**Kick-off: hard-sided overnight suitcase**

Our shops keep asking for a proper travelling case in the manner of about 1950, for people who spend a night or two away and want clothes to arrive flat. We will make a rigid suitcase with a body, a hinged lid, a carrying handle and key locks. It sells in the middle of the market, so cost matters, but it mustn't look or feel cheap. Plan on 20,000 a year.

What it has to do:

- Measure at most 510 x 380 x 180 mm over everything, handle at rest.
- Hold at least 16 litres and weigh at most 3.2 kg empty.
- Carry 8 kg, and survive being snatched up by the handle at twice its full weight.
- Give a gloved hand an opening of 95 x 30 mm.
- Stand by itself when set down with the handle on top.
- Have long edges rounded to 20 mm or more, because they knock against the leg.
- Open with the thumbs, at no more than 20 N on each control. Locked, a control must resist 60 N.
- Have a lid that stops between upright and 105 degrees, stays there by itself, and takes 80 N pushed backwards at its edge.
- Show a rim gap of at most 1.5 mm when shut, also when the contents press on the lid.

It will see showers, luggage racks, car boots and rough station floors. The ends and corners take the scuffs. It needn't be watertight. Nothing outside has to fit it, and no standard applies.

We are a medium-sized luggage maker with joinery, cutting, sewing, upholstery, a press shop and an assembly floor. Outside firms do turning, forging, casting, plastics and rubber moulding, wire work, heat treatment, plating and painting, and the trade's hardware merchants supply us.

**Design reasoning**

**What the case must bear**

Full, it weighs at most 3.2 + 8 = 11.2 kg, or 110 N. A snatch at twice that is 220 N; I size the handle's load path for 300 N. A push of 80 N at the lid's edge acts 317 mm from the hinge axis, which makes 25 N m. If the case lies on its lid and is lifted by the body, 80 N of contents hang on hinges and latches, about 20 N per latch if there are two.

**A light shell with a big radius**

I choose 460 x 315 x 160 mm over the bindings. Inside, that leaves about 437 x 284 x 149 mm, or 18 litres after corners and lips.

The 20 mm edge radius decides the construction. Each half is one 3 mm plywood wrap, bent round back, broad face and front, and let into two 9 mm end boards. Its inside radius is 24 mm, eight times its thickness, which gives 29 mm over the bindings. Thin walls can't hold fittings alone, so a 10 mm wooden rail backs each long wall and carries the loads to the end boards.

**Where to split it, and how to hold it**

| Question | Chosen | Alternative | Why it loses |
|---|---|---|---|
| Shell | bent wraps, end boards | glued box of flat boards | A 20 mm radius with 3 mm of wood left at the corner needs 8 mm boards. Even without rails, the case comes to about 3.7 kg |
| Shell | as above | drawn aluminium | light enough, but needs two large drawing dies; not costed |
| Split | body 103, lid 57 | equal halves | The handle belongs at mid-thickness, which would be the joint itself |
| Lid stop | two leather stays | hinge shoulders alone | 25.4 N m on four shoulders at 2.25 mm radius is 2.8 kN each; on the 2.2 x 1.2 mm where they overlap that is about 1,070 MPa |
| Latches | two sprung hasps | one in the middle | The handle is there, 140 mm wide |
| Latches | as above | over-centre toggles | They would pull the rim tighter, but plain ones need a separate lock |

**Lifting by the front wall**

The handle's axis lies 23 mm below the rim, at the middle of the closed thickness, so the case hangs upright. A 6 mm wire core turns in two brackets and carries a 16 mm rubber grip. The opening is 108 mm long and 33 mm high over the brackets.

At 300 N each bracket pulls 150 N, 173 mm from the end board. Across the rivet holes of the beech backing strip that gives 150 x 173 / 980 mm³ = 26 MPa, without counting the wrap; sound beech breaks at about 100. With all the load at mid-grip, the core sees 150 x 53 / 21.2 mm³ = 375 MPa. That rules out mild steel; drawn C45 bears it, as it yields above 500 MPa.

**A lid that stays up**

The stays come taut at about 93 degrees, before the hinge shoulders meet at 110. At 80 N on the edge each stay pulls 25,400 / 2 / 86 mm = 148 N. At its rivet hole, 14.7 x 2 mm of leather sees 5 MPa, of the 20 or so that it bears. The lid's narrow pine hinge rail works harder: about 110 N x 90 mm / 336 mm³ = 29 MPa at the rivet holes, where sound pine breaks at about 80. Shut, the stays fold into the lid.

**Two thumbs, then a key**

Each hasp's tip enters a slot in the lock housing. Its 20 degree rake draws the lid down, and a bolt catches its barb by 3 mm. The button slides the bolt 5 mm outward against a spring that gives 6 N at rest and 12 N at full stroke. A torsion spring then lifts the hasp clear.

A quarter turn of the key sets a flatted tumbler across the bolt's window. The barrel only guides the key: a plain blade spins it idle, and only the key's bit turns the tumbler.

**Scuffed ends and a joint that keeps dust out**

Leather bindings 57 mm wide run round both ends, with a tan bead and a visible seam. Plated guards protect the rim there. They lie in steps 0.6 mm deep, so that the rims between them stand level with them. On a plain rim the gap between the guards would be 1.2 mm wider, about 2.4 mm at the front when packed hard. A bevelled lip guides the lid, and a pleated cloth closes the rear joint.

Two domed feet on each half and the hinge barrels stand 7 mm off the back cover, level within 0.2 mm, and carry the case when it is set down. The lid's feet sit as far from the rim as its flat part allows, 42.5 mm off the middle of the closed thickness. Suppose 8 kg, as dense as water, lies 64 mm deep against the lid. Its centre is 43 mm off the middle, and that of the whole case 8 x 43 / 10.9 = 32 mm. On the hinge barrels alone, 23 mm off the middle, such a case would fall over.

**Pieces, and what their processes ask**

| Pieces | Material | Process | What it asks of the shape |
|---|---|---|---|
| Wraps | plywood | bent hot, then drilled in a jig | holes in the flats |
| End boards, lips | plywood | routed; sawn from bevelled strip | open rebate; one section |
| Backing strip; other rails | beech; pine | planed, sawn, drilled | one section, bare for glue |
| Covers; lip and hinge cloths; liners | leatherette; cloth; cloth-faced card | steel-rule die, folded or curved over a form | single curves; slits where the covers step down under the guards |
| Bindings; stays, guard beds | leather | cut flat and darted; die-cut, the stays creased | darts where the lap turns a corner |
| Hinge leaves, guards, brackets, back plates, bolts | steel DC01 | progressive die, plated | one thickness, bend reliefs |
| Lock housings, feet | steel DC01 | drawn, plated | drawing radii |
| Hasps, their bases, key | steel C45 | stamped soft, hardened, plated | generous bends |
| Pins, buttons, foot shanks, key barrels | steel C10C | cold-headed | small heads, soft ends to set |
| Tumblers | zinc | die-cast | draft |
| Springs; handle core | stainless 301; steel C45 | wire forming | open bends |
| Grip | rubber | vulcanised on the core | parting in the handle's plane |

**Bought by the box**

One semi-tubular rivet, 3 x 16, serves all 28 places, because the grips run only from 13.2 to 14.1 mm. M3 washers, wood screws, nails, cap rivets, wave washers, thread and flanged piping are also stock.

Only the wraps' 3.3 mm holes place the fittings. The rails' holes are 4 mm and those in the long walls' cloth and leather 6 mm, so they may lie a little off.

**Order of assembly**

1. Glue the rails into each wrap, and rout the steps for the guards across both. Glue, screw and tack on the end boards, then glue on the end covers.
2. Sew cover, piping and bindings together flat, and glue this skin round the shell.
3. Bed, nail and rivet the guards. Clinch the feet.
4. Rivet on hinge leaves, brackets, hasp bases and the locks, which are built and greased beforehand.
5. Line both halves over the sunk clinches. Fit lips, hinge cloth and the stays' body ends.
6. Set the lid on and peen the hinge pins. Open it, rivet the stays to it and glue the cloth's other edge.
7. Pin on the hasps with their springs.

**Check against the brief**

| Target | Verdict |
|---|---|
| 510 x 380 x 180 mm | met: 462 x 341 x 161 over nails, feet, folded handle and stitches; 352 deep with the key left in |
| 16 litres | met: about 18 |
| 3.2 kg | 2.9 by estimate; to be weighed |
| 8 kg, snatched at 220 N | to be tested: strip and core hold 300 N by the sums above, but brackets, rivets and screws aren't worked out |
| Hand opening 95 x 30 mm | met: 108 x 33 |
| Stands by itself | to be tested when packed lid-heavy: by the sum above the weight stays 10 mm inside the lid's feet, but 8 kg packed flatter than about 34 mm against the lid can still tip it. That stays open: it takes feet farther out, shaped to sit on the rounded edge, unless the buyer rules out such loads. Evenly filled it stands, and tips at about 15 degrees (42.5 mm over 163 mm), a little sooner when empty, as the fittings sit near the rim |
| Edge radius 20 mm | met: 27.5 on the cover, 29 on the bindings |
| 20 N at each button | 12 N of spring plus friction; to be tested |
| Locked, resists 60 N | to be tested |
| Lid stop, 80 N | stops at about 93 degrees; strength by sums, to be tested. The leather's stretch isn't in them: 16 mm on each stay would let the lid past 105 degrees, and the stays would then need a woven core |
| Lid stays open | to be tested: only about 0.4 N m of its own weight holds it |
| Rim gap 1.5 mm | not shown: closed at rest, and about 2.4 - 2 x 0.6 = 1.2 mm at the front when packed hard, once the latches' play is taken up. But the rivets' room in their holes lets lock and hasp base each sit 0.3 mm off, which could make it 1.8 mm; a riveting jig must hold them closer |
| Middle price | not costed; must be, at 20,000 a year, before release |
| Showers, racks, rough floors | not shown: glue and plating must be specified for wet, and a case soaked and scuffed |

The lip stands behind that gap, and the hasps need their play to close easily.

Before release a lid-heavy case must have stood on the lid's feet.

Other points remain. The open lid has no catch: if it won't stay up, it needs one, or longer stays within the 105 degrees. The latches depend on grease: dry, closing one may take some 36 N, so the grease must prove lasting or the barb get a slimmer ramp. The lock can be picked, as simple case locks can. The bindings' darts will show as hairlines at the corners.

design.py (build123d, millimetres) builds the pieces and their assembly, and ends with product, the parts list, where each made piece names the folder of its shop programs. Its other words: bodies: what moves as one, the first standing still; joins: how the copies of a body hold; joints: a tree, each at 0 in the pose drawn; after: joints that move first; holds_by: the pair that keeps a setting, or hand, or load; loose: taken away before the rest moves; stops: copies that meet at the end of a range; springs: their two ends; order: each copy with the way it comes from, and how far; show: about six seconds of the product at work; slings: cloth or cord fast to two bodies; in_place: wound, tied or threaded where it sits; carries: the load of its use; yearly: how many are made in a year; spec: the ratings, loads, sizes and flows of such a product; aside: pushed off its place meanwhile. Part 1 of 2:

FILE: design.py
"""Hard-sided overnight suitcase: covered plywood shells, two stop hinges, two leather stays, two key latches and a folding handle."""
from collections import namedtuple
from functools import cache
from math import cos, pi, radians, sin, tan

from build123d import *


# Case, over the bindings. A place on a wall is (x along the case, z away from the rim).
LENGTH, DEPTH, BODY_H, LID_H, CORNER_R, END_R = 460, 315, 103, 57, 29, 4.5
BINDING_W, BINDING_T, BEAD_W = 57, 1.5, 2
SEAM_X, STITCH_PITCH, STITCH_L, STITCH_SLANT, THREAD_D = 175.5, 7, 6.5, 6, 1.2
COVER_T, PLY_T, LINER_T, WELT_W, WELT_T = 0.5, 3, 0.5, 6, 0.4
BOARD_T, REBATE, TURN_IN, BINDING_LAP, DARTS, DART_W = 9, 5, 7, 16, 7, 0.2
LIP_T, LIP_UP, LIP_DOWN, LIP_BEVEL_W, LIP_BEVEL_H, LIP_NAIL_Z = 4, 6, 16, 2.5, 9, 5
RAIL_T, RAIL_HOLE, SINK_D, SINK_H = 10, 4, 10, 2
SCREW_D, SCREW_L, SCREW_HEAD_D, PILOT_D, PILOT_L, SCREWS_Z = 3, 30, 6, 2.1, 23, (14, 50)
CLOTH_L, CLOTH_LAP, PLEAT = 420, 22, 16
TACK_D, TACK_L, TACK_PITCH = 1.2, 13, 100

# Rim guards, feet and rivets
GUARD_T, GUARD_X, GUARD_H, GUARD_R = 0.6, 169, 7.5, 3
TAB_W, TAB_H, STEP_W, STEP_H, GUARD_RIVET_X, GUARD_RIVET_Z = 13.5, 18, 25, 11.5, 177, 12.5
FLANGE_W, FLANGE_GAP, NAIL_L, NAIL_HOLE, NAIL_Y, NAIL_Z = 5, 10, 10, 1.3, 50, 5
RELIEF_W, RELIEF_H = 0.8, 1.5  # slits free the flange at each corner
FOOT_X, FOOT_Z, LID_FOOT_Z, FOOT_D, FOOT_H, FOOT_T = 200, 65.5, 19.5, 17, 5.5, 0.8  # upright on its four feet, the evenly filled case is steady to 14 degrees
RIVET_D, RIVET_HOLE, RIVET_HEAD = 3, 3.3, (7, 1.1)
SOFT_HOLE = 6  # under the fittings, so that cloth and leather may lie 1.5 off
WASHER_D, WASHER_BORE, WASHER_T = 7, 3.2, 0.5  # ISO 7089 M3
BREAK, PLAY, FIT = 0.5, 0.3, 0.2  # the least radius of a punched corner; the play of stamped parts, and of the latches' pivots

# Stop hinges
HINGE_X, LEAF_W, LEAF_H, LEAF_T, LEAF_R = 128.5, 37, 23.5, 1.2, 1
NOTCH_W, NOTCH_H, NOTCH_R, LEAF_RIVET_X, LEAF_RIVET_Y = 3, 4, 2, 11, 15.5
PIN_D, PIN_OUT, CURL_R, CURL = 3, 4, 1.65, 280
BODY_KNUCKLE, STOP_W, LID_STOP, HINGE_OPEN = 7.2, 2.5, 5, 110

# Lid stays: leather straps, riveted in the middle of each end
STAY_W, STAY_T, STAY_TAIL, BODY_STAY_Z, LID_STAY_Z, LID_OPEN = 20, 2, 13, 40, 28, 93
POST_D, POST_HOLE, POST_HEAD = 5, 5.3, (13, 2)  # their cap rivets

# Locks: x runs from the hasp's middle toward the case's end, z out of the wall
LATCH_X, LOCK_Z, STROKE = 96, 20, 5
LOCK_L, LOCK_W, LOCK_R, LOCK_T, LOCK_MID, LOCK_RIVETS = 94, 32, 4, 0.8, 24, 82
CLAW_W, CLAW_L, CLAW_PITCH = 5, 3, 76
CUP_L, CUP_W, CUP_H, CUP_R, DRAW_R = 64, 22, 12, 4, 1.6
SLOT_W, TIP_ROOM, BARB_ROOM = 9, 0.9, 2.5
SHEET_T, BOLT_R, HASP_R = 1.2, 1, 1.8  # the strip of bolt, hasp, hasp base and key, and its bends
NOSE_X, LEG_END, TAIL_W, JOG_X, JOG, JOG_ANGLE = 6, 31, 16, 38.5, 4, 60
SEAT_X, FINGER_W, FINGER_L, SPRING_D, SPRING_WIRE, SPRING_FREE = 43, 3.5, 7.5, 5.6, 0.6, 18
BUTTON_X, BUTTON_D, BUTTON_H, NECK_D, STEM_D, STEM_HOLE = 33.5, 13, 3.5, 4.5, 3, 3.2
BARREL_X, BARREL_D = 21, 5
TUMBLER_D, TUMBLER_FLATS, HORN_GAP, HORN_H, COLLAR_D, COLLAR_H, LUG_W = 12, 7.5, 7, 3, 13, 2, 3
WAVE_D, WAVE_BORE, WAVE_GAP = 10, 7, 2
KEY_W, KEY_DEPTH, KEY_L, BIT_R, BIT_H, BOW_W, BOW_HOLE, KEY_TURN = 4.8, 9, 21, 5.7, 2.4, 14, 4, 90

# Hasps: y runs up from the rim, z out of the wall
HASP_PIN_D, HASP_PIN_Y, HASP_PIN_Z, HASP_W, EAR_H, EAR_R, EAR_SLIT, HASP_OPEN = 2.5, 9, 10.5, 28, 5.5, 3.5, 1.5, 70
BASE_L, BASE_TOE, BASE_TOP, HASP_RIVET_X, HASP_RIVET_Y = 46, 1.2, 26, 17, 18.5
TIP_W, TIP_RAKE, BARB_X, BARB_L, BARB_LAND, RAMP, LEAD_IN = 8, 20, 9, 10, 1, 24, 2
COIL_R, COIL_WIRE, COIL_PITCH, COILS, COIL_SPLAYS, COIL_PRELOAD = 2.3, 1, 1.4, 13, (45, 25), 110

# Handle
CORE_D, CORE_R, ARCH_R, HANDLE_W, HANDLE_H, LINK_L, GRIP_D, GRIP_FROM = 6, 10, 20, 124, 46, 26, 16, 18
BRACKET_X, BRACKET_W, BRACKET_L, BRACKET_T, BRACKET_R, BRACKET_RIVETS, HANDLE_REST = 46, 14, 34, 1.5, 5, 22, 13

# Sizes that follow. Insets count from the bindings' outside.
RIM_Z, WALL_Y, WALL_T = BODY_H + THREAD_D / 2, DEPTH / 2 - BINDING_T, COVER_T + PLY_T + RAIL_T
PLY_OUT, WOOD_TOP, BINDING_TOP = BINDING_T + COVER_T, GUARD_T + COVER_T, 2 * GUARD_T
PLY_IN, LINED, SUNK_T, RAIL_Y = PLY_OUT + PLY_T, PLY_OUT + PLY_T + LINER_T, WALL_T - SINK_H, WALL_Y - WALL_T
RISE_X = GUARD_X - PLAY  # up to here from the middle, the long walls' rims stand level with the guards
BOARD_X, BINDING_X, SCREW_Y = LENGTH / 2 - PLY_OUT - BOARD_T, LENGTH / 2 - BINDING_W, RAIL_Y + RAIL_T / 2
INSIDE_X, INSIDE_Y, END_T = BOARD_X - LINER_T, RAIL_Y - LINER_T, COVER_T + BOARD_T + LINER_T
LIP_L, END_LIP_L, BED_L = 2 * (INSIDE_X - COVER_T), 2 * (INSIDE_Y - LIP_T - 2 * COVER_T), DEPTH - 2 * BINDING_LAP - 1
FLANGE_X, FLANGE_Y = LENGTH / 2 - END_R - 2 * RELIEF_W, DEPTH / 2 - END_R - 2 * RELIEF_W
FOOT_R, FOOT_GRIP = (FOOT_D**2 / 4 + FOOT_H**2) / (2 * FOOT_H), BINDING_T + SUNK_T + WASHER_T
KNUCKLE_PITCH, CRANK, LEAF_ROOT = (LEAF_W + PLAY) / 2, CURL_R + LEAF_T / 2, CURL_R + LEAF_T + LEAF_R
KNUCKLES = (LEAF_W / 2 - KNUCKLE_PITCH, LEAF_W / 2)
LID_KNUCKLE, BODY_STOP = KNUCKLE_PITCH - BODY_KNUCKLE - STOP_W - 2 * PLAY, 180 - HINGE_OPEN - LID_STOP
FACE_Z, NECK_L, FOLD = LOCK_T + CUP_H, LOCK_T + 1.5 * PLAY, SHEET_T + HASP_R + BREAK
BOLT_W, BOLT_Z, PLATE_W = CUP_W - 2 * PLAY, FACE_Z - PLAY / 2 - SHEET_T, LOCK_W - 3 * LOCK_T
SPRING_L, SPRING_Z = LOCK_MID + CUP_L / 2 - SEAT_X, BOLT_Z + SHEET_T / 2 - JOG
BARREL_TOP, BIT_TOP, WARD_L, WARD_W = FACE_Z + 2 * LOCK_T, KEY_DEPTH - 2 * LOCK_T - 2 * FIT, BIT_R + PLAY, SHEET_T + 2 * FIT
SLOT_L, SLOT_X = TIP_ROOM + TIP_W / 2 + BARB_X + BARB_ROOM, (BARB_X + BARB_ROOM - TIP_W / 2 - TIP_ROOM) / 2
HASP_Z, BASE_W = HASP_PIN_Z + EAR_H, HASP_W - 2 * (SHEET_T + FIT)
EAR_RELIEF, BAR_Y = HASP_PIN_Y - EAR_R - EAR_SLIT, HASP_PIN_Y + EAR_R + EAR_SLIT
HEEL = (HASP_PIN_Z - SHEET_T + EAR_H * cos(radians(HASP_OPEN))) / sin(radians(HASP_OPEN))
BARB_Z, RAMP_X = BOLT_Z - SHEET_T / 2 * sin(radians(TIP_RAKE)), BARB_X - (BARB_L - 2 * BARB_LAND) * tan(radians(RAMP))
TIP_Y = SLOT_W / 2 - LOCK_Z - TIP_ROOM - SHEET_T / 2 / cos(radians(TIP_RAKE))  # where it passes the housing's face
BARB_Y, KNEE_Y = [TIP_Y + (z - FACE_Z - LOCK_T) * tan(radians(TIP_RAKE)) for z in (BARB_Z, HASP_Z + SHEET_T / 2)]
COIL_LEGS = [(reach - (COIL_R + COIL_WIRE / 2) * cos(radians(splay))) / sin(radians(splay))  # on the base, and under the hasp
             for reach, splay in zip((HASP_PIN_Z - SHEET_T, EAR_H), COIL_SPLAYS)]
COIL_TIPS_Y = [HASP_PIN_Y + COIL_R * sin(radians(splay)) - leg * cos(radians(splay)) for leg, splay in zip(COIL_LEGS, COIL_SPLAYS)]
COIL_WRAP = 360 * COILS + 180 - sum(COIL_SPLAYS)
COIL_L = COIL_PITCH * COIL_WRAP / 360
STAY_L = (Vector(WALL_Y + PIN_OUT, -BODY_STAY_Z) - Vector(WALL_Y + PIN_OUT, LID_STAY_Z).rotate(Axis.Z, LID_OPEN)).length
STAY_OFF, LOOP_Z = LIP_T + 2 * COVER_T, (LIP_UP + 2 * STAY_T, LID_STAY_Z - STAY_W / 2)
LOOP_L = (STAY_L - BODY_STAY_Z - LID_STAY_Z + STAY_OFF) / 2 + (4 - pi) * 1.5 * STAY_T  # the fold that takes up a stay's slack
HANDLE_Z, HANDLE_SWING, CHANNEL = (BODY_H - LID_H) / 2, 180 - 2 * HANDLE_REST, CORE_D + 2 * PLAY
STANDING = (Align.CENTER, Align.CENTER, Align.MIN)
HANGING = (Align.CENTER, Align.CENTER, Align.MAX)


def mirrored(*corners):
    """The corners on one side of the y axis, and on round the other."""
    return [*corners, *[(-x, *rest) for x, *rest in reversed(corners)]]


# Rivet holes in the back and front walls of each half
GUARD_HOLES = mirrored((GUARD_RIVET_X, GUARD_RIVET_Z))
FOOT_HOLES, LID_FOOT_HOLES = mirrored((FOOT_X, FOOT_Z)), mirrored((FOOT_X, LID_FOOT_Z))
HINGE_HOLES = mirrored(*[(HINGE_X + s * LEAF_RIVET_X, LEAF_RIVET_Y) for s in (1, -1)])
HASP_HOLES = mirrored(*[(LATCH_X + s * HASP_RIVET_X, HASP_RIVET_Y) for s in (1, -1)])
LOCK_HOLES = mirrored(*[(LATCH_X + LOCK_MID + s * LOCK_RIVETS / 2, LOCK_Z) for s in (1, -1)])
HANDLE_HOLES = mirrored(*[(BRACKET_X, HANDLE_Z + s * BRACKET_RIVETS / 2) for s in (1, -1)])
Half = namedtuple("Half", "height holes screws stay_z")  # holes: by the sign of the wall's y
BODY = Half(BODY_H, {-1: FOOT_HOLES + GUARD_HOLES + HINGE_HOLES, 1: GUARD_HOLES + LOCK_HOLES + HANDLE_HOLES}, SCREWS_Z, BODY_STAY_Z)
LID = Half(LID_H, {-1: LID_FOOT_HOLES + GUARD_HOLES + HINGE_HOLES, 1: GUARD_HOLES + HASP_HOLES}, SCREWS_Z[:1], LID_STAY_Z)


def lip_line(skin=0):
    """The corners of a lip's section, or that far outside them; x runs from the lining into the case."""
    outside, inside, top = COVER_T - skin, COVER_T + LIP_T + skin, LIP_UP + skin
    return [(inside, -LIP_DOWN), (inside, top), (outside + LIP_BEVEL_W, top), (outside, LIP_UP - LIP_BEVEL_H), (outside, -LIP_DOWN)]


# Middle lines of the folded pieces
CLOTH_LINE = mirrored((-CLOTH_LAP, -COVER_T / 2), (-2 * COVER_T, -COVER_T / 2), (-2 * COVER_T, -PLEAT))
STAY_LINE = [(0, -BODY_STAY_Z - STAY_TAIL), (0, STAY_W / 2 - BODY_STAY_Z), (STAY_OFF, -LIP_DOWN - STAY_T), (STAY_OFF, LOOP_Z[0]),
             (LOOP_L, LOOP_Z[0]), (LOOP_L, LOOP_Z[1]), (0, LOOP_Z[1]), (0, LID_STAY_Z + STAY_TAIL)]
GUARD_LINE = [((LENGTH + GUARD_T) / 2, 0), ((LENGTH + GUARD_T) / 2, (DEPTH + GUARD_T) / 2), (GUARD_X, (DEPTH + GUARD_T) / 2)]
FLANGE_LINE = [(GUARD_T / 2, -GUARD_H), (GUARD_T / 2, -GUARD_T / 2), (GUARD_T - FLANGE_W, -GUARD_T / 2)]
LEAF_LINE = [(LEAF_H / 2, LEAF_T / 2), (CRANK, LEAF_T / 2), (CRANK, PIN_OUT)]
LEGS_LINE = mirrored(((SHEET_T - BOLT_W) / 2, LOCK_T + 1.5 * PLAY), ((SHEET_T - BOLT_W) / 2, SPRING_Z + JOG))
TAIL_LINE = [(LEG_END, SPRING_Z + JOG), (JOG_X, SPRING_Z + JOG), (JOG_X + JOG / tan(radians(JOG_ANGLE)), SPRING_Z), (SEAT_X, SPRING_Z)]
BASE_EARS = mirrored(((SHEET_T - BASE_W) / 2, HASP_PIN_Z + EAR_R), ((SHEET_T - BASE_W) / 2, SHEET_T / 2))
HASP_EARS = mirrored(((SHEET_T - HASP_W) / 2, HASP_PIN_Z - EAR_R), ((SHEET_T - HASP_W) / 2, HASP_Z + SHEET_T / 2))
TIP_LINE = [(BARB_Y, BARB_Z), (KNEE_Y, HASP_Z + SHEET_T / 2), (KNEE_Y + FOLD, HASP_Z + SHEET_T / 2)]
BRACKET_LINE = mirrored((-BRACKET_L / 2, BRACKET_T / 2), (-(CHANNEL + BRACKET_T) / 2, BRACKET_T / 2),
                        (-(CHANNEL + BRACKET_T) / 2, CHANNEL + BRACKET_T / 2))

# Outlines, as corners (x, y) or (x, y, radius)
GUARD_STEPS = [(0, -TAB_H, GUARD_R), (TAB_W, -TAB_H, GUARD_R), (TAB_W, -STEP_H, BREAK), (STEP_W, -STEP_H, GUARD_R), (STEP_W, -GUARD_H, BREAK)]
LEAF_TOP = mirrored((LEAF_W / 2, LEAF_H - NOTCH_H, LEAF_T / 2), (LEAF_W / 2 - NOTCH_W, LEAF_H - NOTCH_H, NOTCH_R),
                    (LEAF_W / 2 - NOTCH_W, LEAF_H, LEAF_T / 2))
BASE_FACE = mirrored((BASE_W / 2, BASE_TOE, 1), (BASE_W / 2, EAR_RELIEF, BREAK), (BASE_W / 2 - FOLD, EAR_RELIEF, BREAK),
                     (BASE_W / 2 - FOLD, BAR_Y, SHEET_T), (BASE_L / 2, BAR_Y, EAR_R), (BASE_L / 2, BASE_TOP, EAR_R))
HASP_FACE = mirrored((TIP_W / 2, KNEE_Y + FOLD), (HASP_W / 2, KNEE_Y + FOLD + EAR_R, 5), (HASP_W / 2, EAR_RELIEF, BREAK),
                     (HASP_W / 2 - FOLD, EAR_RELIEF, BREAK), (HASP_W / 2 - FOLD, HASP_PIN_Y + HEEL, 1))
BARB = [(-TIP_W / 2, 2 * LEAD_IN - BARB_L, LEAD_IN), (LEAD_IN - TIP_W / 2, -BARB_L, BREAK), (RAMP_X - BARB_LAND, -BARB_L, BREAK),
        (RAMP_X, BARB_LAND - BARB_L, BREAK), (BARB_X, -BARB_LAND, BREAK), (BARB_X, 0, BREAK)]
KEY_BIT = [(-KEY_W / 2, BIT_TOP, FIT), (-BIT_R, BIT_TOP, BREAK), (-BIT_R, BIT_TOP - BIT_H, BREAK), (-KEY_W / 2, BIT_TOP - BIT_H, FIT)]
KEY_FACE = [*mirrored((KEY_W / 2, KEY_L - BOW_W / 2, 1), (BOW_W / 2, KEY_L - BOW_W / 2, 3), (BOW_W / 2, KEY_L + BOW_W / 2, 6)),
            *KEY_BIT, *mirrored((-KEY_W / 2, 0, BREAK))]

# The lock's openings for hasp, button and key bit, as (x, y, length, width, radius)
OPENINGS = [(SLOT_X, 0, SLOT_L, SLOT_W, BREAK), (BUTTON_X + STROKE / 2, 0, NECK_D + STROKE, NECK_D + 2 * PLAY, NECK_D / 2),
            (BARREL_X - WARD_L / 2, 0, WARD_L, WARD_W, BREAK), (BARREL_X, -WARD_L / 2, WARD_W, WARD_L, BREAK)]


def outline(corners):
    with BuildSketch(mode=Mode.PRIVATE) as face:
        with BuildLine():
            FilletPolyline([c[:2] for c in corners], radius=[c[2] if len(c) > 2 else 0 for c in corners], close=True)
        make_face()
    return face.sketch


def folded(line, thickness, radius):
    """The section of a sheet with that middle line and inside radius."""
    with BuildSketch(mode=Mode.PRIVATE) as section:
        with BuildLine():
            FilletPolyline(line, radius=radius + thickness / 2)
        trace(line_width=thickness)
    return section.sketch


# Shells. Each of these pieces is made for the BODY and for the LID, and hangs below the rim at z = 0.
def end_corners(half, inset, top, rail=0):
    """A half's outline seen from its end, that far inside the bindings and below the rim, and between rails that thick."""
    return mirrored((DEPTH / 2 - inset - rail, inset - half.height, CORNER_R - inset - rail), (DEPTH / 2 - inset - rail, -top))


def wall_line(half, inset, top, rail=0):
    """The line round a half's back, broad face and front."""
    y, z = DEPTH / 2 - inset - rail, inset - half.height
    return mirrored((-y, -top), (-y, z))


def layer(half, inset, thickness, top, rail=0):
    return folded(wall_line(half, inset + thickness / 2, top, rail), thickness, CORNER_R - inset - thickness - rail)


def turn_line(face, wood, depth, top=WOOD_TOP):
    """The line of a cover up the outer face of the wood, over the rim and down inside."""
    outside, inside, rim = face + COVER_T / 2, face - wood - COVER_T / 2, COVER_T / 2 - top
    return [(outside, -depth), (outside, rim), (inside, rim), (inside, -TURN_IN)]


def step_rim():
    """Cuts the wood of the long walls down to WOOD_TOP under the guards."""
    with GridLocations(2 * RISE_X + LENGTH, 0, 2, 1):
        Box(LENGTH, DEPTH, 2 * WOOD_TOP, mode=Mode.SUBTRACT)


def pierce_walls(half, diameter=SOFT_HOLE):
    with Locations([(x, side * WALL_Y, -z) for side, holes in half.holes.items() for x, z in holes]):
        Cylinder(diameter / 2, WALL_T, rotation=(90, 0, 0), mode=Mode.SUBTRACT)


def pierce_end(*heights):
    with Locations([Pos(0, 0, z) * Rot(0, 90, 0) for z in heights]):
        Hole(POST_HOLE / 2)


def screw_places(half, x):
    """Where the rails' screws pass the face at x, with z pointing out of it."""
    return [Pos(x, side * SCREW_Y, -z) * Rot(0, 90 if x > 0 else -90, 0) for side in (1, -1) for z in half.screws]


def make_wrap(half):  # drilled after bending: its holes alone place the fittings
    with BuildPart() as wrap:
        with BuildSketch(Plane.YZ):
            add(layer(half, PLY_OUT, PLY_T, COVER_T))
        extrude(amount=BOARD_X + REBATE, both=True)
        step_rim()
        pierce_walls(half, RIVET_HOLE)
    return wrap.part


def make_rail(half, side):  # backs a wall, carries its fittings' loads to the end boards and sinks their clinches
    with BuildPart() as rail:
        with Locations((0, side * SCREW_Y, -COVER_T)):
            Box(2 * BOARD_X, RAIL_T, half.height - CORNER_R - COVER_T, align=HANGING)
        step_rim()
        with Locations([Pos(x, side * RAIL_Y, -z) * Rot(side * 90, 0, 0) for x, z in half.holes[side]]):
            CounterBoreHole(RAIL_HOLE / 2, SINK_D / 2, SINK_H)
        with Locations(screw_places(half, BOARD_X) + screw_places(half, -BOARD_X)):
            Hole(PILOT_D / 2, PILOT_L)
    return rail.part


def make_end_board(half):  # the wrap lies in its rebate
    with BuildPart() as board:
        with BuildSketch(Plane.YZ):
            add(outline(end_corners(half, PLY_IN, WOOD_TOP)))
        extrude(amount=REBATE)
        with BuildSketch(Plane.YZ.offset(REBATE)):
            add(outline(end_corners(half, BINDING_T, WOOD_TOP)))
        extrude(amount=BOARD_T - REBATE)
        fillet(board.edges().group_by(Axis.X)[-1].sort_by(Axis.Z)[:-1], END_R - BINDING_T)
        pierce_end(-half.stay_z)
        with Locations(screw_places(half, BOARD_T)):
            CounterSinkHole(RIVET_HOLE / 2, SCREW_HEAD_D / 2, counter_sink_angle=90)
    return board.part

def make_cover(half):  # slit across the rim where it steps down under the guards
    with BuildPart() as cover:
        for start, end, top in ((0, RISE_X, COVER_T), (RISE_X, BOARD_X, WOOD_TOP)):
            with BuildSketch(Plane.YZ.offset(start)):
                add(folded(turn_line(WALL_Y - COVER_T, PLY_T + RAIL_T, TURN_IN, top), COVER_T, COVER_T))
                mirror(about=Plane.YZ)
                add(layer(half, BINDING_T, COVER_T, TURN_IN))
            extrude(amount=end - start)
        mirror(about=Plane.YZ)
        pierce_walls(half)
    return cover.part


def make_end_cover(half):  # its turn-in is notched for the rails
    with BuildPart() as cover:
        with BuildSketch(Plane.XZ):
            add(folded(turn_line(BOARD_T, BOARD_T, half.height), COVER_T, COVER_T))
        extrude(amount=DEPTH / 2, both=True)
        with BuildSketch(Plane.YZ):
            add(outline(end_corners(half, LINED, 0)))
        extrude(amount=2 * BOARD_T, both=True, mode=Mode.INTERSECT)
        with GridLocations(0, DEPTH, 1, 2):
            Box(2 * COVER_T, DEPTH - 2 * INSIDE_Y, half.height, mode=Mode.SUBTRACT)
        pierce_end(-half.stay_z)
    return cover.part


def end_form(half, inset, top):
    """A half's rounded end, as a solid."""
    with BuildPart(mode=Mode.PRIVATE) as form:
        with BuildSketch(Plane.YZ.offset(BINDING_X)):
            add(outline(end_corners(half, inset, top)))
        extrude(amount=BINDING_W - inset)
        fillet(form.edges().group_by(Axis.X)[-1].sort_by(Axis.Z)[:-1], END_R - inset)
    return form.part

def make_binding(half, turn=0):  # a strip round the shell; its darted lap is turned onto the end
    with BuildPart() as binding:
        add(end_form(half, 0, BINDING_TOP), rotation=(0, 0, turn))
        add(end_form(half, BINDING_T, 0), rotation=(0, 0, turn), mode=Mode.SUBTRACT)
        with BuildSketch(Plane.YZ):
            add(outline(end_corners(half, BINDING_LAP, 0)))
        extrude(amount=LENGTH, both=True, mode=Mode.SUBTRACT)
        corners = [Rot(0, 0, turn) * Pos(LENGTH / 2, side * (DEPTH / 2 - CORNER_R), CORNER_R - half.height) * Rot(135 + 45 * side, 0, 0) for side in (1, -1)]
        with Locations([corner * Rot(90 * (k + 0.5) / DARTS, 0, 0) for corner in corners for k in range(DARTS)]):
            Box(2 * (END_R + DART_W), DART_W, 2 * CORNER_R, align=STANDING, mode=Mode.SUBTRACT)
        pierce_walls(half)
    return binding.part


def make_piping(half):  # the seam catches its flange
    with BuildPart() as piping:
        with BuildLine(Plane.YZ.offset(BINDING_X)):
            FilletPolyline(wall_line(half, BINDING_T, BINDING_TOP), radius=CORNER_R - BINDING_T)
        with BuildSketch(Plane.XY.offset(-BINDING_TOP)), Locations((BINDING_X - BEAD_W / 2, -WALL_Y)):
            SlotOverall(BEAD_W, BINDING_T, align=(Align.CENTER, Align.MAX))
            Rectangle(BEAD_W / 2 + WELT_W, WELT_T, align=(Align.MIN, Align.MAX))
        sweep()
        pierce_walls(half)
    return piping.part


def make_seam(half):
    with BuildPart() as stitch:
        with BuildSketch(Plane.XZ):
            Trapezoid(STITCH_L, THREAD_D / 2, 45, rotation=-90, align=(Align.CENTER, Align.MIN))
        revolve()
        with Locations([(0, 0, end * (STITCH_L / 2 - THREAD_D)) for end in (1, -1)]):
            Box(THREAD_D / 2, THREAD_D / 2, PLY_OUT - COVER_T / 10, rotation=(90, 0, 0), align=STANDING)
    with BuildLine(Plane.YZ) as line:
        FilletPolyline(wall_line(half, 0, TAB_H), radius=CORNER_R)
    path = Wire(line.line.edges())
    count = round(path.length / STITCH_PITCH)
    middles = [(k + 0.5) / count for k in range(count)]
    with BuildPart() as seam:
        with BuildSketch(Plane.YZ):
            add(layer(half, BINDING_T + COVER_T / 2, COVER_T / 2, TAB_H))
        extrude(amount=THREAD_D / 2, both=True)
        with Locations([Plane(path @ t, (1, 0, 0), path % t).location * Rot(0, STITCH_SLANT, 0) for t in middles]):
            add(stitch.part)
    return seam.part


def make_liner(half):  # glued in over the rails and the sunk clinches
    with BuildPart() as liner:
        with BuildSketch(Plane.YZ):
            add(layer(half, PLY_IN, LINER_T, TURN_IN, RAIL_T))
        extrude(amount=INSIDE_X, both=True)
    return liner.part


def make_end_liner(half):
    with BuildPart() as liner:
        with BuildSketch(Plane.YZ):
            add(outline(end_corners(half, PLY_IN, TURN_IN, RAIL_T)))
        extrude(amount=LINER_T)
        pierce_end(-half.stay_z)
    return liner.part


# Pieces of the rim
def make_lip(length):  # its bevel leads the lid in, to 1 of room at the front and 1.2 at the ends
    with BuildPart() as lip:
        with BuildSketch(Plane.YZ):
            add(outline(lip_line()))
        extrude(amount=length / 2, both=True)
    return lip.part


def make_lip_cloth(length):  # caught behind the lip, then folded over its edge and its nails
    with BuildPart() as cloth:
        with BuildSketch(Plane.YZ):
            add(folded(lip_line(COVER_T / 2), COVER_T, COVER_T))
        extrude(amount=length / 2, both=True)
    return cloth.part


def make_hinge_cloth():  # its pleat pays out as the lid opens
    with BuildPart() as cloth:
        with BuildSketch(Plane.YZ):
            add(folded(CLOTH_LINE, COVER_T, COVER_T))
        extrude(amount=CLOTH_L / 2, both=True)
    return cloth.part


def make_lid_stay():  # taut before the hinges' shoulders meet; creased to fold into the shut lid, above the contents
    with BuildPart() as stay:
        with BuildSketch(Plane.XZ):
            add(folded(STAY_LINE, STAY_T, STAY_T))
        extrude(amount=STAY_W / 2, both=True)
        ends = stay.edges().filter_by(Axis.X).group_by(Axis.Z)
        fillet(ends[0] + ends[-1], STAY_W / 4)
        pierce_end(-BODY_STAY_Z, LID_STAY_Z)
    return stay.part


def make_guard_bed():  # fills the room under the guard between the binding's laps
    with BuildPart() as bed:
        Box(GUARD_H - BINDING_TOP, BED_L, BINDING_T, align=HANGING)
    return bed.part


@cache
def make_rim_guard():
    with BuildPart() as guard:
        with BuildSketch():
            add(folded(GUARD_LINE, GUARD_T, END_R))
        extrude(amount=-TAB_H)
        with BuildSketch(Plane.XZ):
            with Locations((GUARD_X, 0)):
                add(outline([(0, 0), *GUARD_STEPS, (LENGTH, -GUARD_H), (LENGTH, 0)]))
            with Locations((GUARD_RIVET_X, -GUARD_RIVET_Z)):
                Circle(RIVET_HOLE / 2, mode=Mode.SUBTRACT)
        extrude(amount=DEPTH, both=True, mode=Mode.INTERSECT)
        for start, length in ((Plane.YZ.shift_origin((0, DEPTH / 2)).offset(GUARD_X), FLANGE_X - GUARD_X),
                              (Plane.XZ.shift_origin((LENGTH / 2, 0)).offset(-FLANGE_Y), FLANGE_Y - FLANGE_GAP / 2)):
            with BuildSketch(start.offset(-RELIEF_W)):
                Rectangle(4 * GUARD_T, 2 * RELIEF_H)
            extrude(amount=length + 2 * RELIEF_W, mode=Mode.SUBTRACT)
            with BuildSketch(start):
                add(folded(FLANGE_LINE, GUARD_T, GUARD_T))
            extrude(amount=length)
        with Locations(Pos(LENGTH / 2, NAIL_Y, -NAIL_Z) * Rot(0, 90, 0)):
            Hole(NAIL_HOLE / 2)
        mirror(about=Plane.XZ)
    return guard.part


# Round fittings and fasteners
def dome(diameter, height):
    with BuildPart(mode=Mode.PRIVATE) as cap:
        with BuildSketch(Plane.XZ):
            with BuildLine():
                TangentArc((0, height), (diameter / 2, 0), tangent=(1, 0))
                Polyline((diameter / 2, 0), (0, 0), (0, height))
            make_face()
        revolve()
    return cap.part


def shank(diameter, grip):
    """A shank down from z = 0, with its end set under the grip."""
    with BuildPart(mode=Mode.PRIVATE) as stem:
        with Locations((0, 0, -grip)):
            Cylinder(diameter / 2, grip, align=STANDING)
            Cylinder(0.75 * diameter, 0.3 * diameter, align=HANGING)
        fillet(stem.edges().sort_by(Axis.Z)[0], 0.15 * diameter)
    return stem.part


def make_foot():
    with BuildPart() as foot:
        add(dome(FOOT_D, FOOT_H))
        with Locations((0, 0, FOOT_H - FOOT_R)):
            Sphere(FOOT_R - FOOT_T, mode=Mode.SUBTRACT)
    return foot.part


def make_foot_shank():  # spot-welded into the dome in a centring nest
    with BuildPart() as stem:
        Cylinder(RIVET_D, FOOT_H, align=STANDING)
        with Locations((0, 0, FOOT_H - FOOT_R)):
            Sphere(FOOT_R - FOOT_T, mode=Mode.INTERSECT)
        add(shank(RIVET_D, FOOT_GRIP))
    return stem.part


def make_pin(diameter, width):
    with BuildPart() as pin:
        add(shank(diameter, (width + PLAY) / 2))
        mirror(about=Plane.XY)
    return pin.part


@cache
def make_rivet(fitting):
    """A semi-tubular rivet as set, through a fitting above z = 0 and a wall and washer below."""
    with BuildPart() as rivet:
        with Locations((0, 0, fitting)):
            add(dome(*RIVET_HEAD))
            add(shank(RIVET_D, fitting + SUNK_T + WASHER_T))
        with Locations((0, 0, -SUNK_T - WASHER_T)):
            Cylinder(RIVET_D / 3, RIVET_D, mode=Mode.SUBTRACT)
    return rivet.part


def make_stay_rivet():  # as set, with a smooth cap at each end
    with BuildPart() as rivet:
        Cylinder(POST_D / 2, END_T + STAY_T)
        with Locations((0, 0, (END_T + STAY_T) / 2)):
            add(dome(*POST_HEAD))
        mirror(about=Plane.XY)
    return rivet.part


@cache
def make_ring(outside, bore, height):
    with BuildPart() as ring:
        Cylinder(outside / 2, height, align=STANDING)
        Hole(bore / 2)
    return ring.part


@cache
def make_tack(length):
    with BuildPart() as tack:
        Cylinder(TACK_D, COVER_T, align=STANDING)
        Cylinder(TACK_D / 2, length, align=HANGING)
    return tack.part


@cache
def make_wood_screw():
    with BuildPart() as screw:
        with BuildSketch(Plane.XZ):
            add(outline([(0, 0), (0, -SCREW_L), (0.1, -SCREW_L), (SCREW_D / 2, 1.2 * SCREW_D - SCREW_L),
                         (SCREW_D / 2, (SCREW_D - SCREW_HEAD_D) / 2), (SCREW_HEAD_D / 2, 0)]))
        revolve()
    return screw.part


# Hinge, lock, hasp and handle. Each piece lies as on its wall, which is at z = 0.
def make_leaf(knuckle, stop):
    """Beside each knuckle a shoulder is curled by `stop` degrees; the two leaves' shoulders meet at HINGE_OPEN and back up the stays."""
    with BuildPart() as leaf:
        with BuildSketch():
            add(outline([*mirrored((-LEAF_W / 2, LEAF_ROOT)), *LEAF_TOP]))
            with Locations(mirrored((LEAF_RIVET_X, LEAF_RIVET_Y))):
                Circle(RIVET_HOLE / 2, mode=Mode.SUBTRACT)
        extrude(amount=LEAF_T)
        for x in KNUCKLES:
            with BuildSketch(Plane.YZ.offset(x)):
                add(folded(LEAF_LINE, LEAF_T, LEAF_R))
            extrude(amount=-knuckle - STOP_W)
            for width, angle in ((knuckle, CURL), (knuckle + STOP_W, stop)):
                with BuildSketch(Plane.XY.offset(PIN_OUT)), Locations((x - width / 2, CRANK)):
                    Rectangle(width, LEAF_T)
                revolve(axis=Axis((0, 0, PIN_OUT), (1, 0, 0)), revolution_arc=angle)
    return leaf.part


def lock_plate(width):
    with BuildSketch(mode=Mode.PRIVATE) as plate, Locations((LOCK_MID, 0)):
        RectangleRounded(LOCK_L, width, LOCK_R)
        with GridLocations(LOCK_RIVETS, 0, 2, 1):
            Circle(RIVET_HOLE / 2, mode=Mode.SUBTRACT)
        with Locations((BARREL_X - LOCK_MID, 0)):
            Circle((BARREL_D + FIT) / 2, mode=Mode.SUBTRACT)
    return plate.sketch


def make_back_plate():  # its four claws pass notches in the housing's flange and are folded over it
    with BuildPart() as plate:
        extrude(lock_plate(PLATE_W), LOCK_T)
        with BuildSketch(*[Plane.YZ.offset(LOCK_MID + side * CLAW_PITCH / 2) for side in (1, -1)]), Locations((0, 1.5 * LOCK_T)):
            SlotOverall(LOCK_W, 3 * LOCK_T)
            SlotOverall(LOCK_W - 2 * LOCK_T, LOCK_T, mode=Mode.SUBTRACT)
            Rectangle(PLATE_W - 2 * CLAW_L, 3 * LOCK_T, mode=Mode.SUBTRACT)
        extrude(amount=CLAW_W / 2, both=True)
    return plate.part


def cup_form(skin):
    """All that lies under the housing's inside (skin 0) or its outside (skin LOCK_T)."""
    with BuildPart(mode=Mode.PRIVATE) as form:
        with BuildSketch(Plane.XY.offset(LOCK_T + skin)), Locations((LOCK_MID, 0)):
            RectangleRounded(CUP_L + 2 * skin, CUP_W + 2 * skin, CUP_R + skin)
        extrude(amount=CUP_H)
        fillet(form.edges().group_by(Axis.Z)[-1], DRAW_R + skin)
        with Locations((LOCK_MID, 0, LOCK_T + skin)):
            Box(1.5 * LOCK_L, 2 * LOCK_W, CUP_H + skin, align=HANGING)
        fillet(form.faces().filter_by(Axis.Z).sort_by(Axis.Z)[1].inner_wires()[0].edges(), DRAW_R + LOCK_T - skin)
    return form.part


@cache
def make_lock_housing():  # the button's slot stops the bolt; the keyhole passes the bit only at the ends of its turn
    with BuildPart() as housing:
        add(cup_form(LOCK_T))
        add(cup_form(0), mode=Mode.SUBTRACT)
        with BuildSketch():
            add(lock_plate(LOCK_W))
            with Locations((LOCK_MID, 0)), GridLocations(CLAW_PITCH, LOCK_W, 2, 2):
                Rectangle(CLAW_W + PLAY, LOCK_W - PLATE_W, mode=Mode.SUBTRACT)
            for x, y, *size in OPENINGS:
                with Locations((x, y)):
                    RectangleRounded(*size, mode=Mode.SUBTRACT)
        extrude(amount=2 * FACE_Z, mode=Mode.INTERSECT)
    return housing.part


def bolt_window():
    with BuildSketch(mode=Mode.PRIVATE) as window, Locations((BARREL_X, 0)):
        Circle(TUMBLER_D / 2 + PLAY)
        RectangleRounded(TUMBLER_D / 2 + STROKE + PLAY, TUMBLER_FLATS + 2 * PLAY, BREAK, align=(Align.MAX, Align.CENTER))
    return window.sketch


def make_latch_bolt():  # a greased channel that slides in the housing, with a joggled finger inside its spring
    with BuildPart() as bolt:
        with BuildSketch(Plane.YZ.offset(NOSE_X)):
            add(folded(LEGS_LINE, SHEET_T, BOLT_R))
        extrude(amount=LEG_END - NOSE_X)
        with BuildSketch(Plane.XZ):
            add(folded(TAIL_LINE, SHEET_T, BOLT_R))
        extrude(amount=TAIL_W / 2, both=True)
        with Locations((SEAT_X + FINGER_L / 2, 0, SPRING_Z)):
            Box(FINGER_L, FINGER_W, SHEET_T)
        fillet(bolt.edges().filter_by(Axis.Z).group_by(Axis.X)[-1], SHEET_T)
        fillet(bolt.edges().filter_by(Axis.Y).group_by(Axis.Z)[0], SHEET_T)
        extrude(bolt_window(), FACE_Z, mode=Mode.SUBTRACT)
        with Locations((BUTTON_X, 0)):
            Hole(STEM_HOLE / 2)
    return bolt.part


def make_button():
    with BuildPart() as button:
        with Locations((0, 0, NECK_L)):
            Cylinder(BUTTON_D / 2, BUTTON_H, align=STANDING)
        fillet(button.edges().sort_by(Axis.Z)[-1], 1)
        Cylinder(NECK_D / 2, NECK_L, align=STANDING)
        add(shank(STEM_D, SHEET_T))
    return button.part


def make_key_barrel():  # guides the key and carries the tumbler; a plain blade only spins it
    with BuildPart() as barrel:
        with Locations((0, 0, BARREL_TOP)):
            Cylinder(BARREL_D / 2, BARREL_TOP - FIT / 2, align=HANGING)
            chamfer(barrel.edges().filter_by(GeomType.CIRCLE), FIT)
            Box(2 * BARREL_D, SHEET_T + FIT, KEY_DEPTH, align=HANGING, mode=Mode.SUBTRACT)
        with Locations((0, 0, LOCK_T)):
            Cylinder((WAVE_BORE - PLAY) / 2, WAVE_GAP - FIT, align=STANDING)
    return barrel.part


def tumbler_bore():
    with BuildPart(mode=Mode.PRIVATE) as bore, Locations((0, 0, FACE_Z - HORN_H)):
        Cone((BARREL_D + FIT) / 2 + PLAY, (BARREL_D + FIT) / 2, CUP_H - HORN_H - WAVE_GAP, align=HANGING)
    return bore.part


def make_tumbler():  # only the key's bit reaches its notched horn; turned, it blocks the bolt's window; its lug stops on the bolt's legs
    seat, lug = LOCK_T + WAVE_GAP, (BOLT_W / 2 - SHEET_T - LUG_W / 2) / sin(radians(KEY_TURN / 2))
    with BuildPart() as tumbler:
        with BuildSketch(Plane.XY.offset(seat)):
            Circle(TUMBLER_D / 2)
            Rectangle(TUMBLER_D, TUMBLER_FLATS, mode=Mode.INTERSECT)
        extrude(amount=FACE_Z - seat, taper=1)
        with BuildSketch(Plane.XY.offset(seat)):
            Circle(COLLAR_D / 2)
            with PolarLocations(lug / 2, 1, -KEY_TURN / 2):
                SlotCenterToCenter(lug, LUG_W)
        extrude(amount=COLLAR_H, taper=2)
        with BuildSketch(Plane.XY.offset(FACE_Z)):
            Rectangle(HORN_GAP + PLAY, TUMBLER_D)
            Rectangle(TUMBLER_D, SHEET_T + 2.5 * PLAY, align=(Align.MAX, Align.CENTER))
        extrude(amount=-HORN_H, taper=3.5, mode=Mode.SUBTRACT)
        add(tumbler_bore(), mode=Mode.SUBTRACT)
    return tumbler.part


def make_key():  # its bit turns behind the housing's face
    with BuildPart() as key:
        with BuildSketch():
            add(outline(KEY_FACE))
            with Locations((0, KEY_L)):
                Circle(BOW_HOLE / 2, mode=Mode.SUBTRACT)
        extrude(amount=SHEET_T)
    return key.part


def clevis(line):
    """Two ears for the hasp's pin."""
    with BuildPart(mode=Mode.PRIVATE) as ears:
        with BuildSketch(Plane.XZ.offset(-HASP_PIN_Y)):
            add(folded(line, SHEET_T, HASP_R))
        extrude(amount=EAR_R, both=True)
        tip = line[0][1]
        fillet(ears.edges().filter_by(Axis.X).filter_by_position(Axis.Z, tip - PLAY, tip + PLAY), EAR_R - BREAK)
        with Locations(Pos(0, HASP_PIN_Y, HASP_PIN_Z) * Rot(0, 90, 0)):
            Hole((HASP_PIN_D + FIT) / 2)
    return ears.part

def make_hasp_base():
    with BuildPart() as base:
        with BuildSketch():
            add(outline(BASE_FACE))
            with Locations(mirrored((HASP_RIVET_X, HASP_RIVET_Y))):
                Circle(RIVET_HOLE / 2, mode=Mode.SUBTRACT)
        extrude(amount=SHEET_T)
        add(clevis(BASE_EARS))
    return base.part

def make_hasp(hand):
    """Its raked tip draws the lid down; the barb cams the bolt aside and catches under it, the straight flank guides; its heel stops on the base."""
    with BuildPart() as hasp:
        with BuildSketch(Plane.XY.offset(HASP_Z)):
            add(outline(HASP_FACE))
        extrude(amount=SHEET_T)
        add(clevis(HASP_EARS))
        with BuildSketch(Plane.YZ):
            add(folded(TIP_LINE, SHEET_T, HASP_R))
        extrude(amount=TIP_W / 2, both=True)
        with BuildSketch(Pos(0, BARB_Y, BARB_Z) * Rot(90 - TIP_RAKE, 90 - 90 * hand, 0)):
            add(outline([(-TIP_W / 2, 0), *BARB]))
        extrude(amount=SHEET_T / 2, both=True)
    return hasp.part


def make_hasp_spring():  # wound tighter by COIL_PRELOAD degrees between base and hasp
    with BuildPart() as spring:
        with BuildLine():
            Helix(COIL_PITCH, COIL_L, COIL_R, center=(0, 0, -COIL_L / 2))
        with BuildSketch(Plane.XZ), Locations((COIL_R, -COIL_L / 2)):
            Circle(COIL_WIRE / 2)
        sweep(is_frenet=True)
        for end, leg in zip(spring.faces().filter_by(GeomType.PLANE).sort_by(Axis.Z), COIL_LEGS):
            extrude(end, leg)
    return spring.part


def make_handle_core():  # its ends are the links
    with BuildPart() as core:
        with BuildLine():
            FilletPolyline(mirrored((HANDLE_W / 2 - LINK_L, 0), (HANDLE_W / 2, 0), (HANDLE_W / 2, HANDLE_H)),
                           radius=[CORE_R, ARCH_R, ARCH_R, CORE_R])
        with BuildSketch(Plane.YZ.offset(HANDLE_W / 2 - LINK_L)):
            Circle(CORE_D / 2)
        sweep()
    return core.part


def make_handle_grip():
    with BuildPart() as grip:
        with BuildLine():
            FilletPolyline(mirrored((HANDLE_W / 2, GRIP_FROM), (HANDLE_W / 2, HANDLE_H)), radius=ARCH_R)
        with BuildSketch(Plane.XZ.offset(-GRIP_FROM)), Locations((HANDLE_W / 2, 0)):
            Circle(GRIP_D / 2)
            Circle(CORE_D / 2, mode=Mode.SUBTRACT)
        sweep()
        fillet(grip.edges().group_by(Axis.Y)[0].group_by(SortBy.LENGTH)[-1], 2)
    return grip.part


def make_handle_bracket():
    with BuildPart() as bracket:
        with BuildSketch(Plane.YZ):
            add(folded(BRACKET_LINE, BRACKET_T, BRACKET_T))
        extrude(amount=BRACKET_W / 2, both=True)
        ends = bracket.edges().filter_by(Axis.Z).group_by(Axis.Y)
        fillet(ends[0] + ends[-1], BRACKET_R)
        with GridLocations(0, BRACKET_RIVETS, 1, 2):
            Hole(RIVET_HOLE / 2)
    return bracket.part


# Places: the two halves, their two ends, and the outsides of the walls (y toward the rim, z outward)
IN_BODY = Pos(0, 0, RIM_Z)
IN_LID = IN_BODY * Rot(0, 180, 0)
ENDS = (Rot(0, 0, 0), Rot(0, 0, 180))
BODY_ENDS, LID_ENDS = [IN_BODY * end for end in ENDS], [IN_LID * end for end in ENDS]
BACK, FRONT = [end * Plane.XZ.offset(WALL_Y).location for end in ENDS]


def on(wall, holes):
    return [wall * Pos(x, -z) for x, z in holes]


def tacks(half, place):
    return [place * Pos(side * (BOARD_X + REBATE / 2), k * TACK_PITCH, PLY_OUT - half.height) * Rot(180, 0, 0) for k in (-1, 0, 1) for side in (1, -1)]


HALVES = ((BODY, IN_BODY), (LID, IN_LID))
HINGES, HASPS = on(IN_BODY * BACK, mirrored((HINGE_X, 0))), on(IN_BODY * FRONT, mirrored((LATCH_X, 0)))
LOCKS = [at * Pos(0, -LOCK_Z) * end for at, end in zip(HASPS, ENDS)]
HASP_AXIS = Pos(0, HASP_PIN_Y, HASP_PIN_Z) * Rot(0, 90, 0)
HANDLE = IN_BODY * FRONT * Pos(0, -HANDLE_Z, CHANNEL / 2) * Rot(180 - HANDLE_REST, 0, 0)
LIPS = [IN_BODY * Rot(0, 0, turn) * Pos(0, -wall) for turn, wall in ((180, INSIDE_Y), (90, INSIDE_X), (-90, INSIDE_X))]
LIP_NAILS = [lip * Pos(k * length / 3, LIP_T, -LIP_NAIL_Z) * Rot(-90, 0, 0)
             for lip, length in zip(LIPS, (LIP_L, END_LIP_L, END_LIP_L)) for k in (-1, 0, 1)]
STAY_RIVETS = [end * Pos(INSIDE_X + (END_T - STAY_T) / 2, 0, z) * Rot(0, 90, 0) for z in (-BODY_STAY_Z, LID_STAY_Z) for end in BODY_ENDS]
FEET = on(IN_BODY * BACK, FOOT_HOLES) + on(IN_LID * BACK, LID_FOOT_HOLES)
CLINCHES = [at for half, place in HALVES for side, wall in ((-1, BACK), (1, FRONT)) for at in on(place * wall, half.holes[side])]
GUARD_RIVETS = [at for _, place in HALVES for wall in (BACK, FRONT) for at in on(place * wall, GUARD_HOLES)]
GUARD_NAILS = [end * Pos(LENGTH / 2 + GUARD_T, y, -NAIL_Z) * Rot(0, 90, 0) for end in BODY_ENDS + LID_ENDS for y in (NAIL_Y, -NAIL_Y)]
HINGE_RIVETS = on(IN_BODY * BACK, HINGE_HOLES) + on(IN_LID * BACK, HINGE_HOLES)
HASP_RIVETS = on(IN_LID * FRONT, HASP_HOLES)

if __name__ == "__main__":
    body_seam, lid_seam = make_seam(BODY), make_seam(LID)
    washer = Pos(0, 0, -WASHER_T) * make_ring(WASHER_D, WASHER_BORE, WASHER_T)
    bolt_spring = make_ring(SPRING_D, SPRING_D - 2 * SPRING_WIRE, SPRING_L)
    assembly = Compound(children=[
        IN_BODY * make_wrap(BODY),  # Body wrap-1
        IN_LID * make_wrap(LID),  # Lid wrap-1
        IN_BODY * make_rail(BODY, 1),  # Backing strip-1
        IN_BODY * make_rail(BODY, -1),  # Body hinge rail-1
        IN_LID * make_rail(LID, 1),  # Hasp rail-1
        IN_LID * make_rail(LID, -1),  # Lid hinge rail-1
        *[end * Pos(BOARD_X, 0) * make_end_board(BODY) for end in BODY_ENDS],  # Body end board
        *[end * Pos(BOARD_X, 0) * make_end_board(LID) for end in LID_ENDS],  # Lid end board
        *[place * end * at * make_wood_screw() for half, place in HALVES for end in ENDS for at in screw_places(half, BOARD_X + BOARD_T)],  # Wood screw
        *[at * make_tack(TACK_L) for at in tacks(BODY, IN_BODY) + tacks(LID, IN_LID)],  # Tack
        IN_BODY * make_cover(BODY),  # Body cover-1
        IN_LID * make_cover(LID),  # Lid cover-1
        *[end * Pos(BOARD_X, 0) * make_end_cover(BODY) for end in BODY_ENDS],  # Body end cover
        *[end * Pos(BOARD_X, 0) * make_end_cover(LID) for end in LID_ENDS],  # Lid end cover
        IN_BODY * make_binding(BODY),  # Right binding-1
        IN_BODY * make_binding(BODY, 180),  # Left binding-1
        IN_LID * make_binding(LID),  # Left lid binding-1
        IN_LID * make_binding(LID, 180),  # Right lid binding-1
        *[end * make_piping(BODY) for end in BODY_ENDS],  # Body piping
        *[end * make_piping(LID) for end in LID_ENDS],  # Lid piping
        *[end * Pos(SEAM_X, 0) * body_seam for end in BODY_ENDS],  # Body seam
        *[end * Pos(SEAM_X, 0) * lid_seam for end in LID_ENDS],  # Lid seam
        IN_BODY * make_liner(BODY),  # Body liner-1
        IN_LID * make_liner(LID),  # Lid liner-1
        *[end * Pos(INSIDE_X, 0) * make_end_liner(BODY) for end in BODY_ENDS],  # Body end liner
        *[end * Pos(INSIDE_X, 0) * make_end_liner(LID) for end in LID_ENDS],  # Lid end liner
        LIPS[0] * make_lip(LIP_L),  # Lip-1
        LIPS[0] * make_lip_cloth(LIP_L),  # Lip cloth-1
        *[at * make_lip(END_LIP_L) for at in LIPS[1:]],  # End lip
        *[at * make_lip_cloth(END_LIP_L) for at in LIPS[1:]],  # End lip cloth
        *[at * make_tack(NAIL_L) for at in LIP_NAILS],  # Lip nail
        IN_BODY * BACK * Pos(0, 0, -WALL_T - LINER_T) * make_hinge_cloth(),  # Hinge cloth-1
        *[end * Pos(INSIDE_X - STAY_T / 2, 0) * Rot(0, 0, 180) * make_lid_stay() for end in BODY_ENDS],  # Lid stay
        *[end * Pos(LENGTH / 2, 0, -(GUARD_H + BINDING_TOP) / 2) * Rot(0, 90, 0) * make_guard_bed() for end in BODY_ENDS + LID_ENDS],  # Guard bed
        *[end * make_rim_guard() for end in BODY_ENDS + LID_ENDS],  # Rim guard
        *[at * make_tack(NAIL_L) for at in GUARD_NAILS],  # Guard nail
        *[at * Pos(0, 0, BINDING_T) * make_foot() for at in FEET],  # Foot
        *[at * Pos(0, 0, BINDING_T) * make_foot_shank() for at in FEET],  # Foot shank
        *[at * Rot(0, 0, 180) * make_leaf(BODY_KNUCKLE, BODY_STOP) for at in HINGES],  # Body hinge leaf
        *[at * make_leaf(LID_KNUCKLE, LID_STOP) for at in HINGES],  # Lid hinge leaf
        *[at * Pos(PLAY / 2, 0, PIN_OUT) * Rot(0, turn, 0) * make_pin(PIN_D, LEAF_W) for at, turn in zip(HINGES, (-90, 90))],  # Hinge pin
        *[at * make_back_plate() for at in LOCKS],  # Back plate
        *[at * make_lock_housing() for at in LOCKS],  # Lock housing
        *[at * make_latch_bolt() for at in LOCKS],  # Latch bolt
        *[at * Pos(SEAT_X, 0, SPRING_Z) * Rot(0, 90, 0) * bolt_spring for at in LOCKS],  # Bolt spring
        *[at * Pos(BUTTON_X, 0, BOLT_Z + SHEET_T) * make_button() for at in LOCKS],  # Button
        *[at * Pos(BARREL_X, 0) * make_key_barrel() for at in LOCKS],  # Key barrel
        *[at * Pos(BARREL_X, 0) * make_tumbler() for at in LOCKS],  # Tumbler
        *[at * Pos(BARREL_X, 0, LOCK_T) * make_ring(WAVE_D, WAVE_BORE, WAVE_GAP) for at in LOCKS],  # Wave washer
        LOCKS[0] * Pos(BARREL_X, SHEET_T / 2, BARREL_TOP - KEY_DEPTH) * Rot(90, 0, 0) * make_key(),  # Key-1
        *[at * make_hasp_base() for at in HASPS],  # Hasp base
        HASPS[0] * make_hasp(1),  # Left hasp-1
        HASPS[1] * make_hasp(-1),  # Right hasp-1
        *[at * HASP_AXIS * make_pin(HASP_PIN_D, HASP_W) for at in HASPS],  # Hasp pin
        *[at * HASP_AXIS * Rot(0, 0, COIL_SPLAYS[0]) * make_hasp_spring() for at in HASPS],  # Hasp spring
        HANDLE * make_handle_core(),  # Handle core-1
        HANDLE * make_handle_grip(),  # Handle grip-1
        *[at * make_handle_bracket() for at in on(IN_BODY * FRONT, mirrored((BRACKET_X, HANDLE_Z)))],  # Handle bracket
        *[at * make_rivet(BINDING_T + GUARD_T) for at in GUARD_RIVETS],  # Guard rivet
        *[at * make_rivet(LEAF_T) for at in HINGE_RIVETS],  # Hinge rivet
        *[at * make_rivet(SHEET_T) for at in HASP_RIVETS],  # Hasp rivet
        *[at * make_rivet(2 * LOCK_T) for at in on(IN_BODY * FRONT, LOCK_HOLES)],  # Lock rivet
        *[at * make_rivet(BRACKET_T) for at in on(IN_BODY * FRONT, HANDLE_HOLES)],  # Handle rivet
        *[at * make_stay_rivet() for at in STAY_RIVETS],  # Stay rivet
        *[at * Pos(0, 0, -SUNK_T) * washer for at in CLINCHES],  # Washer
    ])


def made(material, finish, *names, **more):
    return {name: {"folder": name.lower().replace(" ", "_"), "material": material, "finish": finish, **more} for name in names}


def bought(what, material, finish, *names, **more):
    return {name: {"bought": what, "material": material, "finish": finish, **more} for name in names}


def copies(name, first=1, last=2):
    return [f"{name}-{n}" for n in range(first, last + 1)]


def put(names, way, travel=30):
    return {"put": [names] if isinstance(names, str) else names, "from": way, "travel": travel}


def point(place, x=0, y=0, z=0):
    return list((place * Pos(x, y, z)).position)


UP, REAR, FORE, RIGHT = Vector(0, 0, 1), Vector(0, -1, 0), Vector(0, 1, 0), Vector(1, 0, 0)
LATCHES = list(zip((1, 2), LOCKS, HASPS, (-RIGHT, RIGHT)))
HASP = {1: "Left hasp-1", 2: "Right hasp-1"}
RAILS = {"Body": ["Backing strip-1", "Body hinge rail-1"], "Lid": ["Hasp rail-1", "Lid hinge rail-1"]}
BINDINGS = {"Body": ["Right binding-1", "Left binding-1"], "Lid": ["Left lid binding-1", "Right lid binding-1"]}
LIP_PIECES = list(zip(["Lip-1", *copies("End lip")], ["Lip cloth-1", *copies("End lip cloth")],
                      ["Body liner-1", *copies("Body end liner")], (REAR, -RIGHT, RIGHT), (1, 4, 7)))
GREEN, DARK_GREEN, TAN, LINING = "#27474a fabric", "#1b3c44 leather", "#a8865c leather", "#cdbb9b fabric"
AGED, TARNISHED = "#a8905a brass", "#66584a brass"
RIVET, SOFT_STEEL = "semi-tubular rivet 3 x 16", "cold-heading steel C10C"
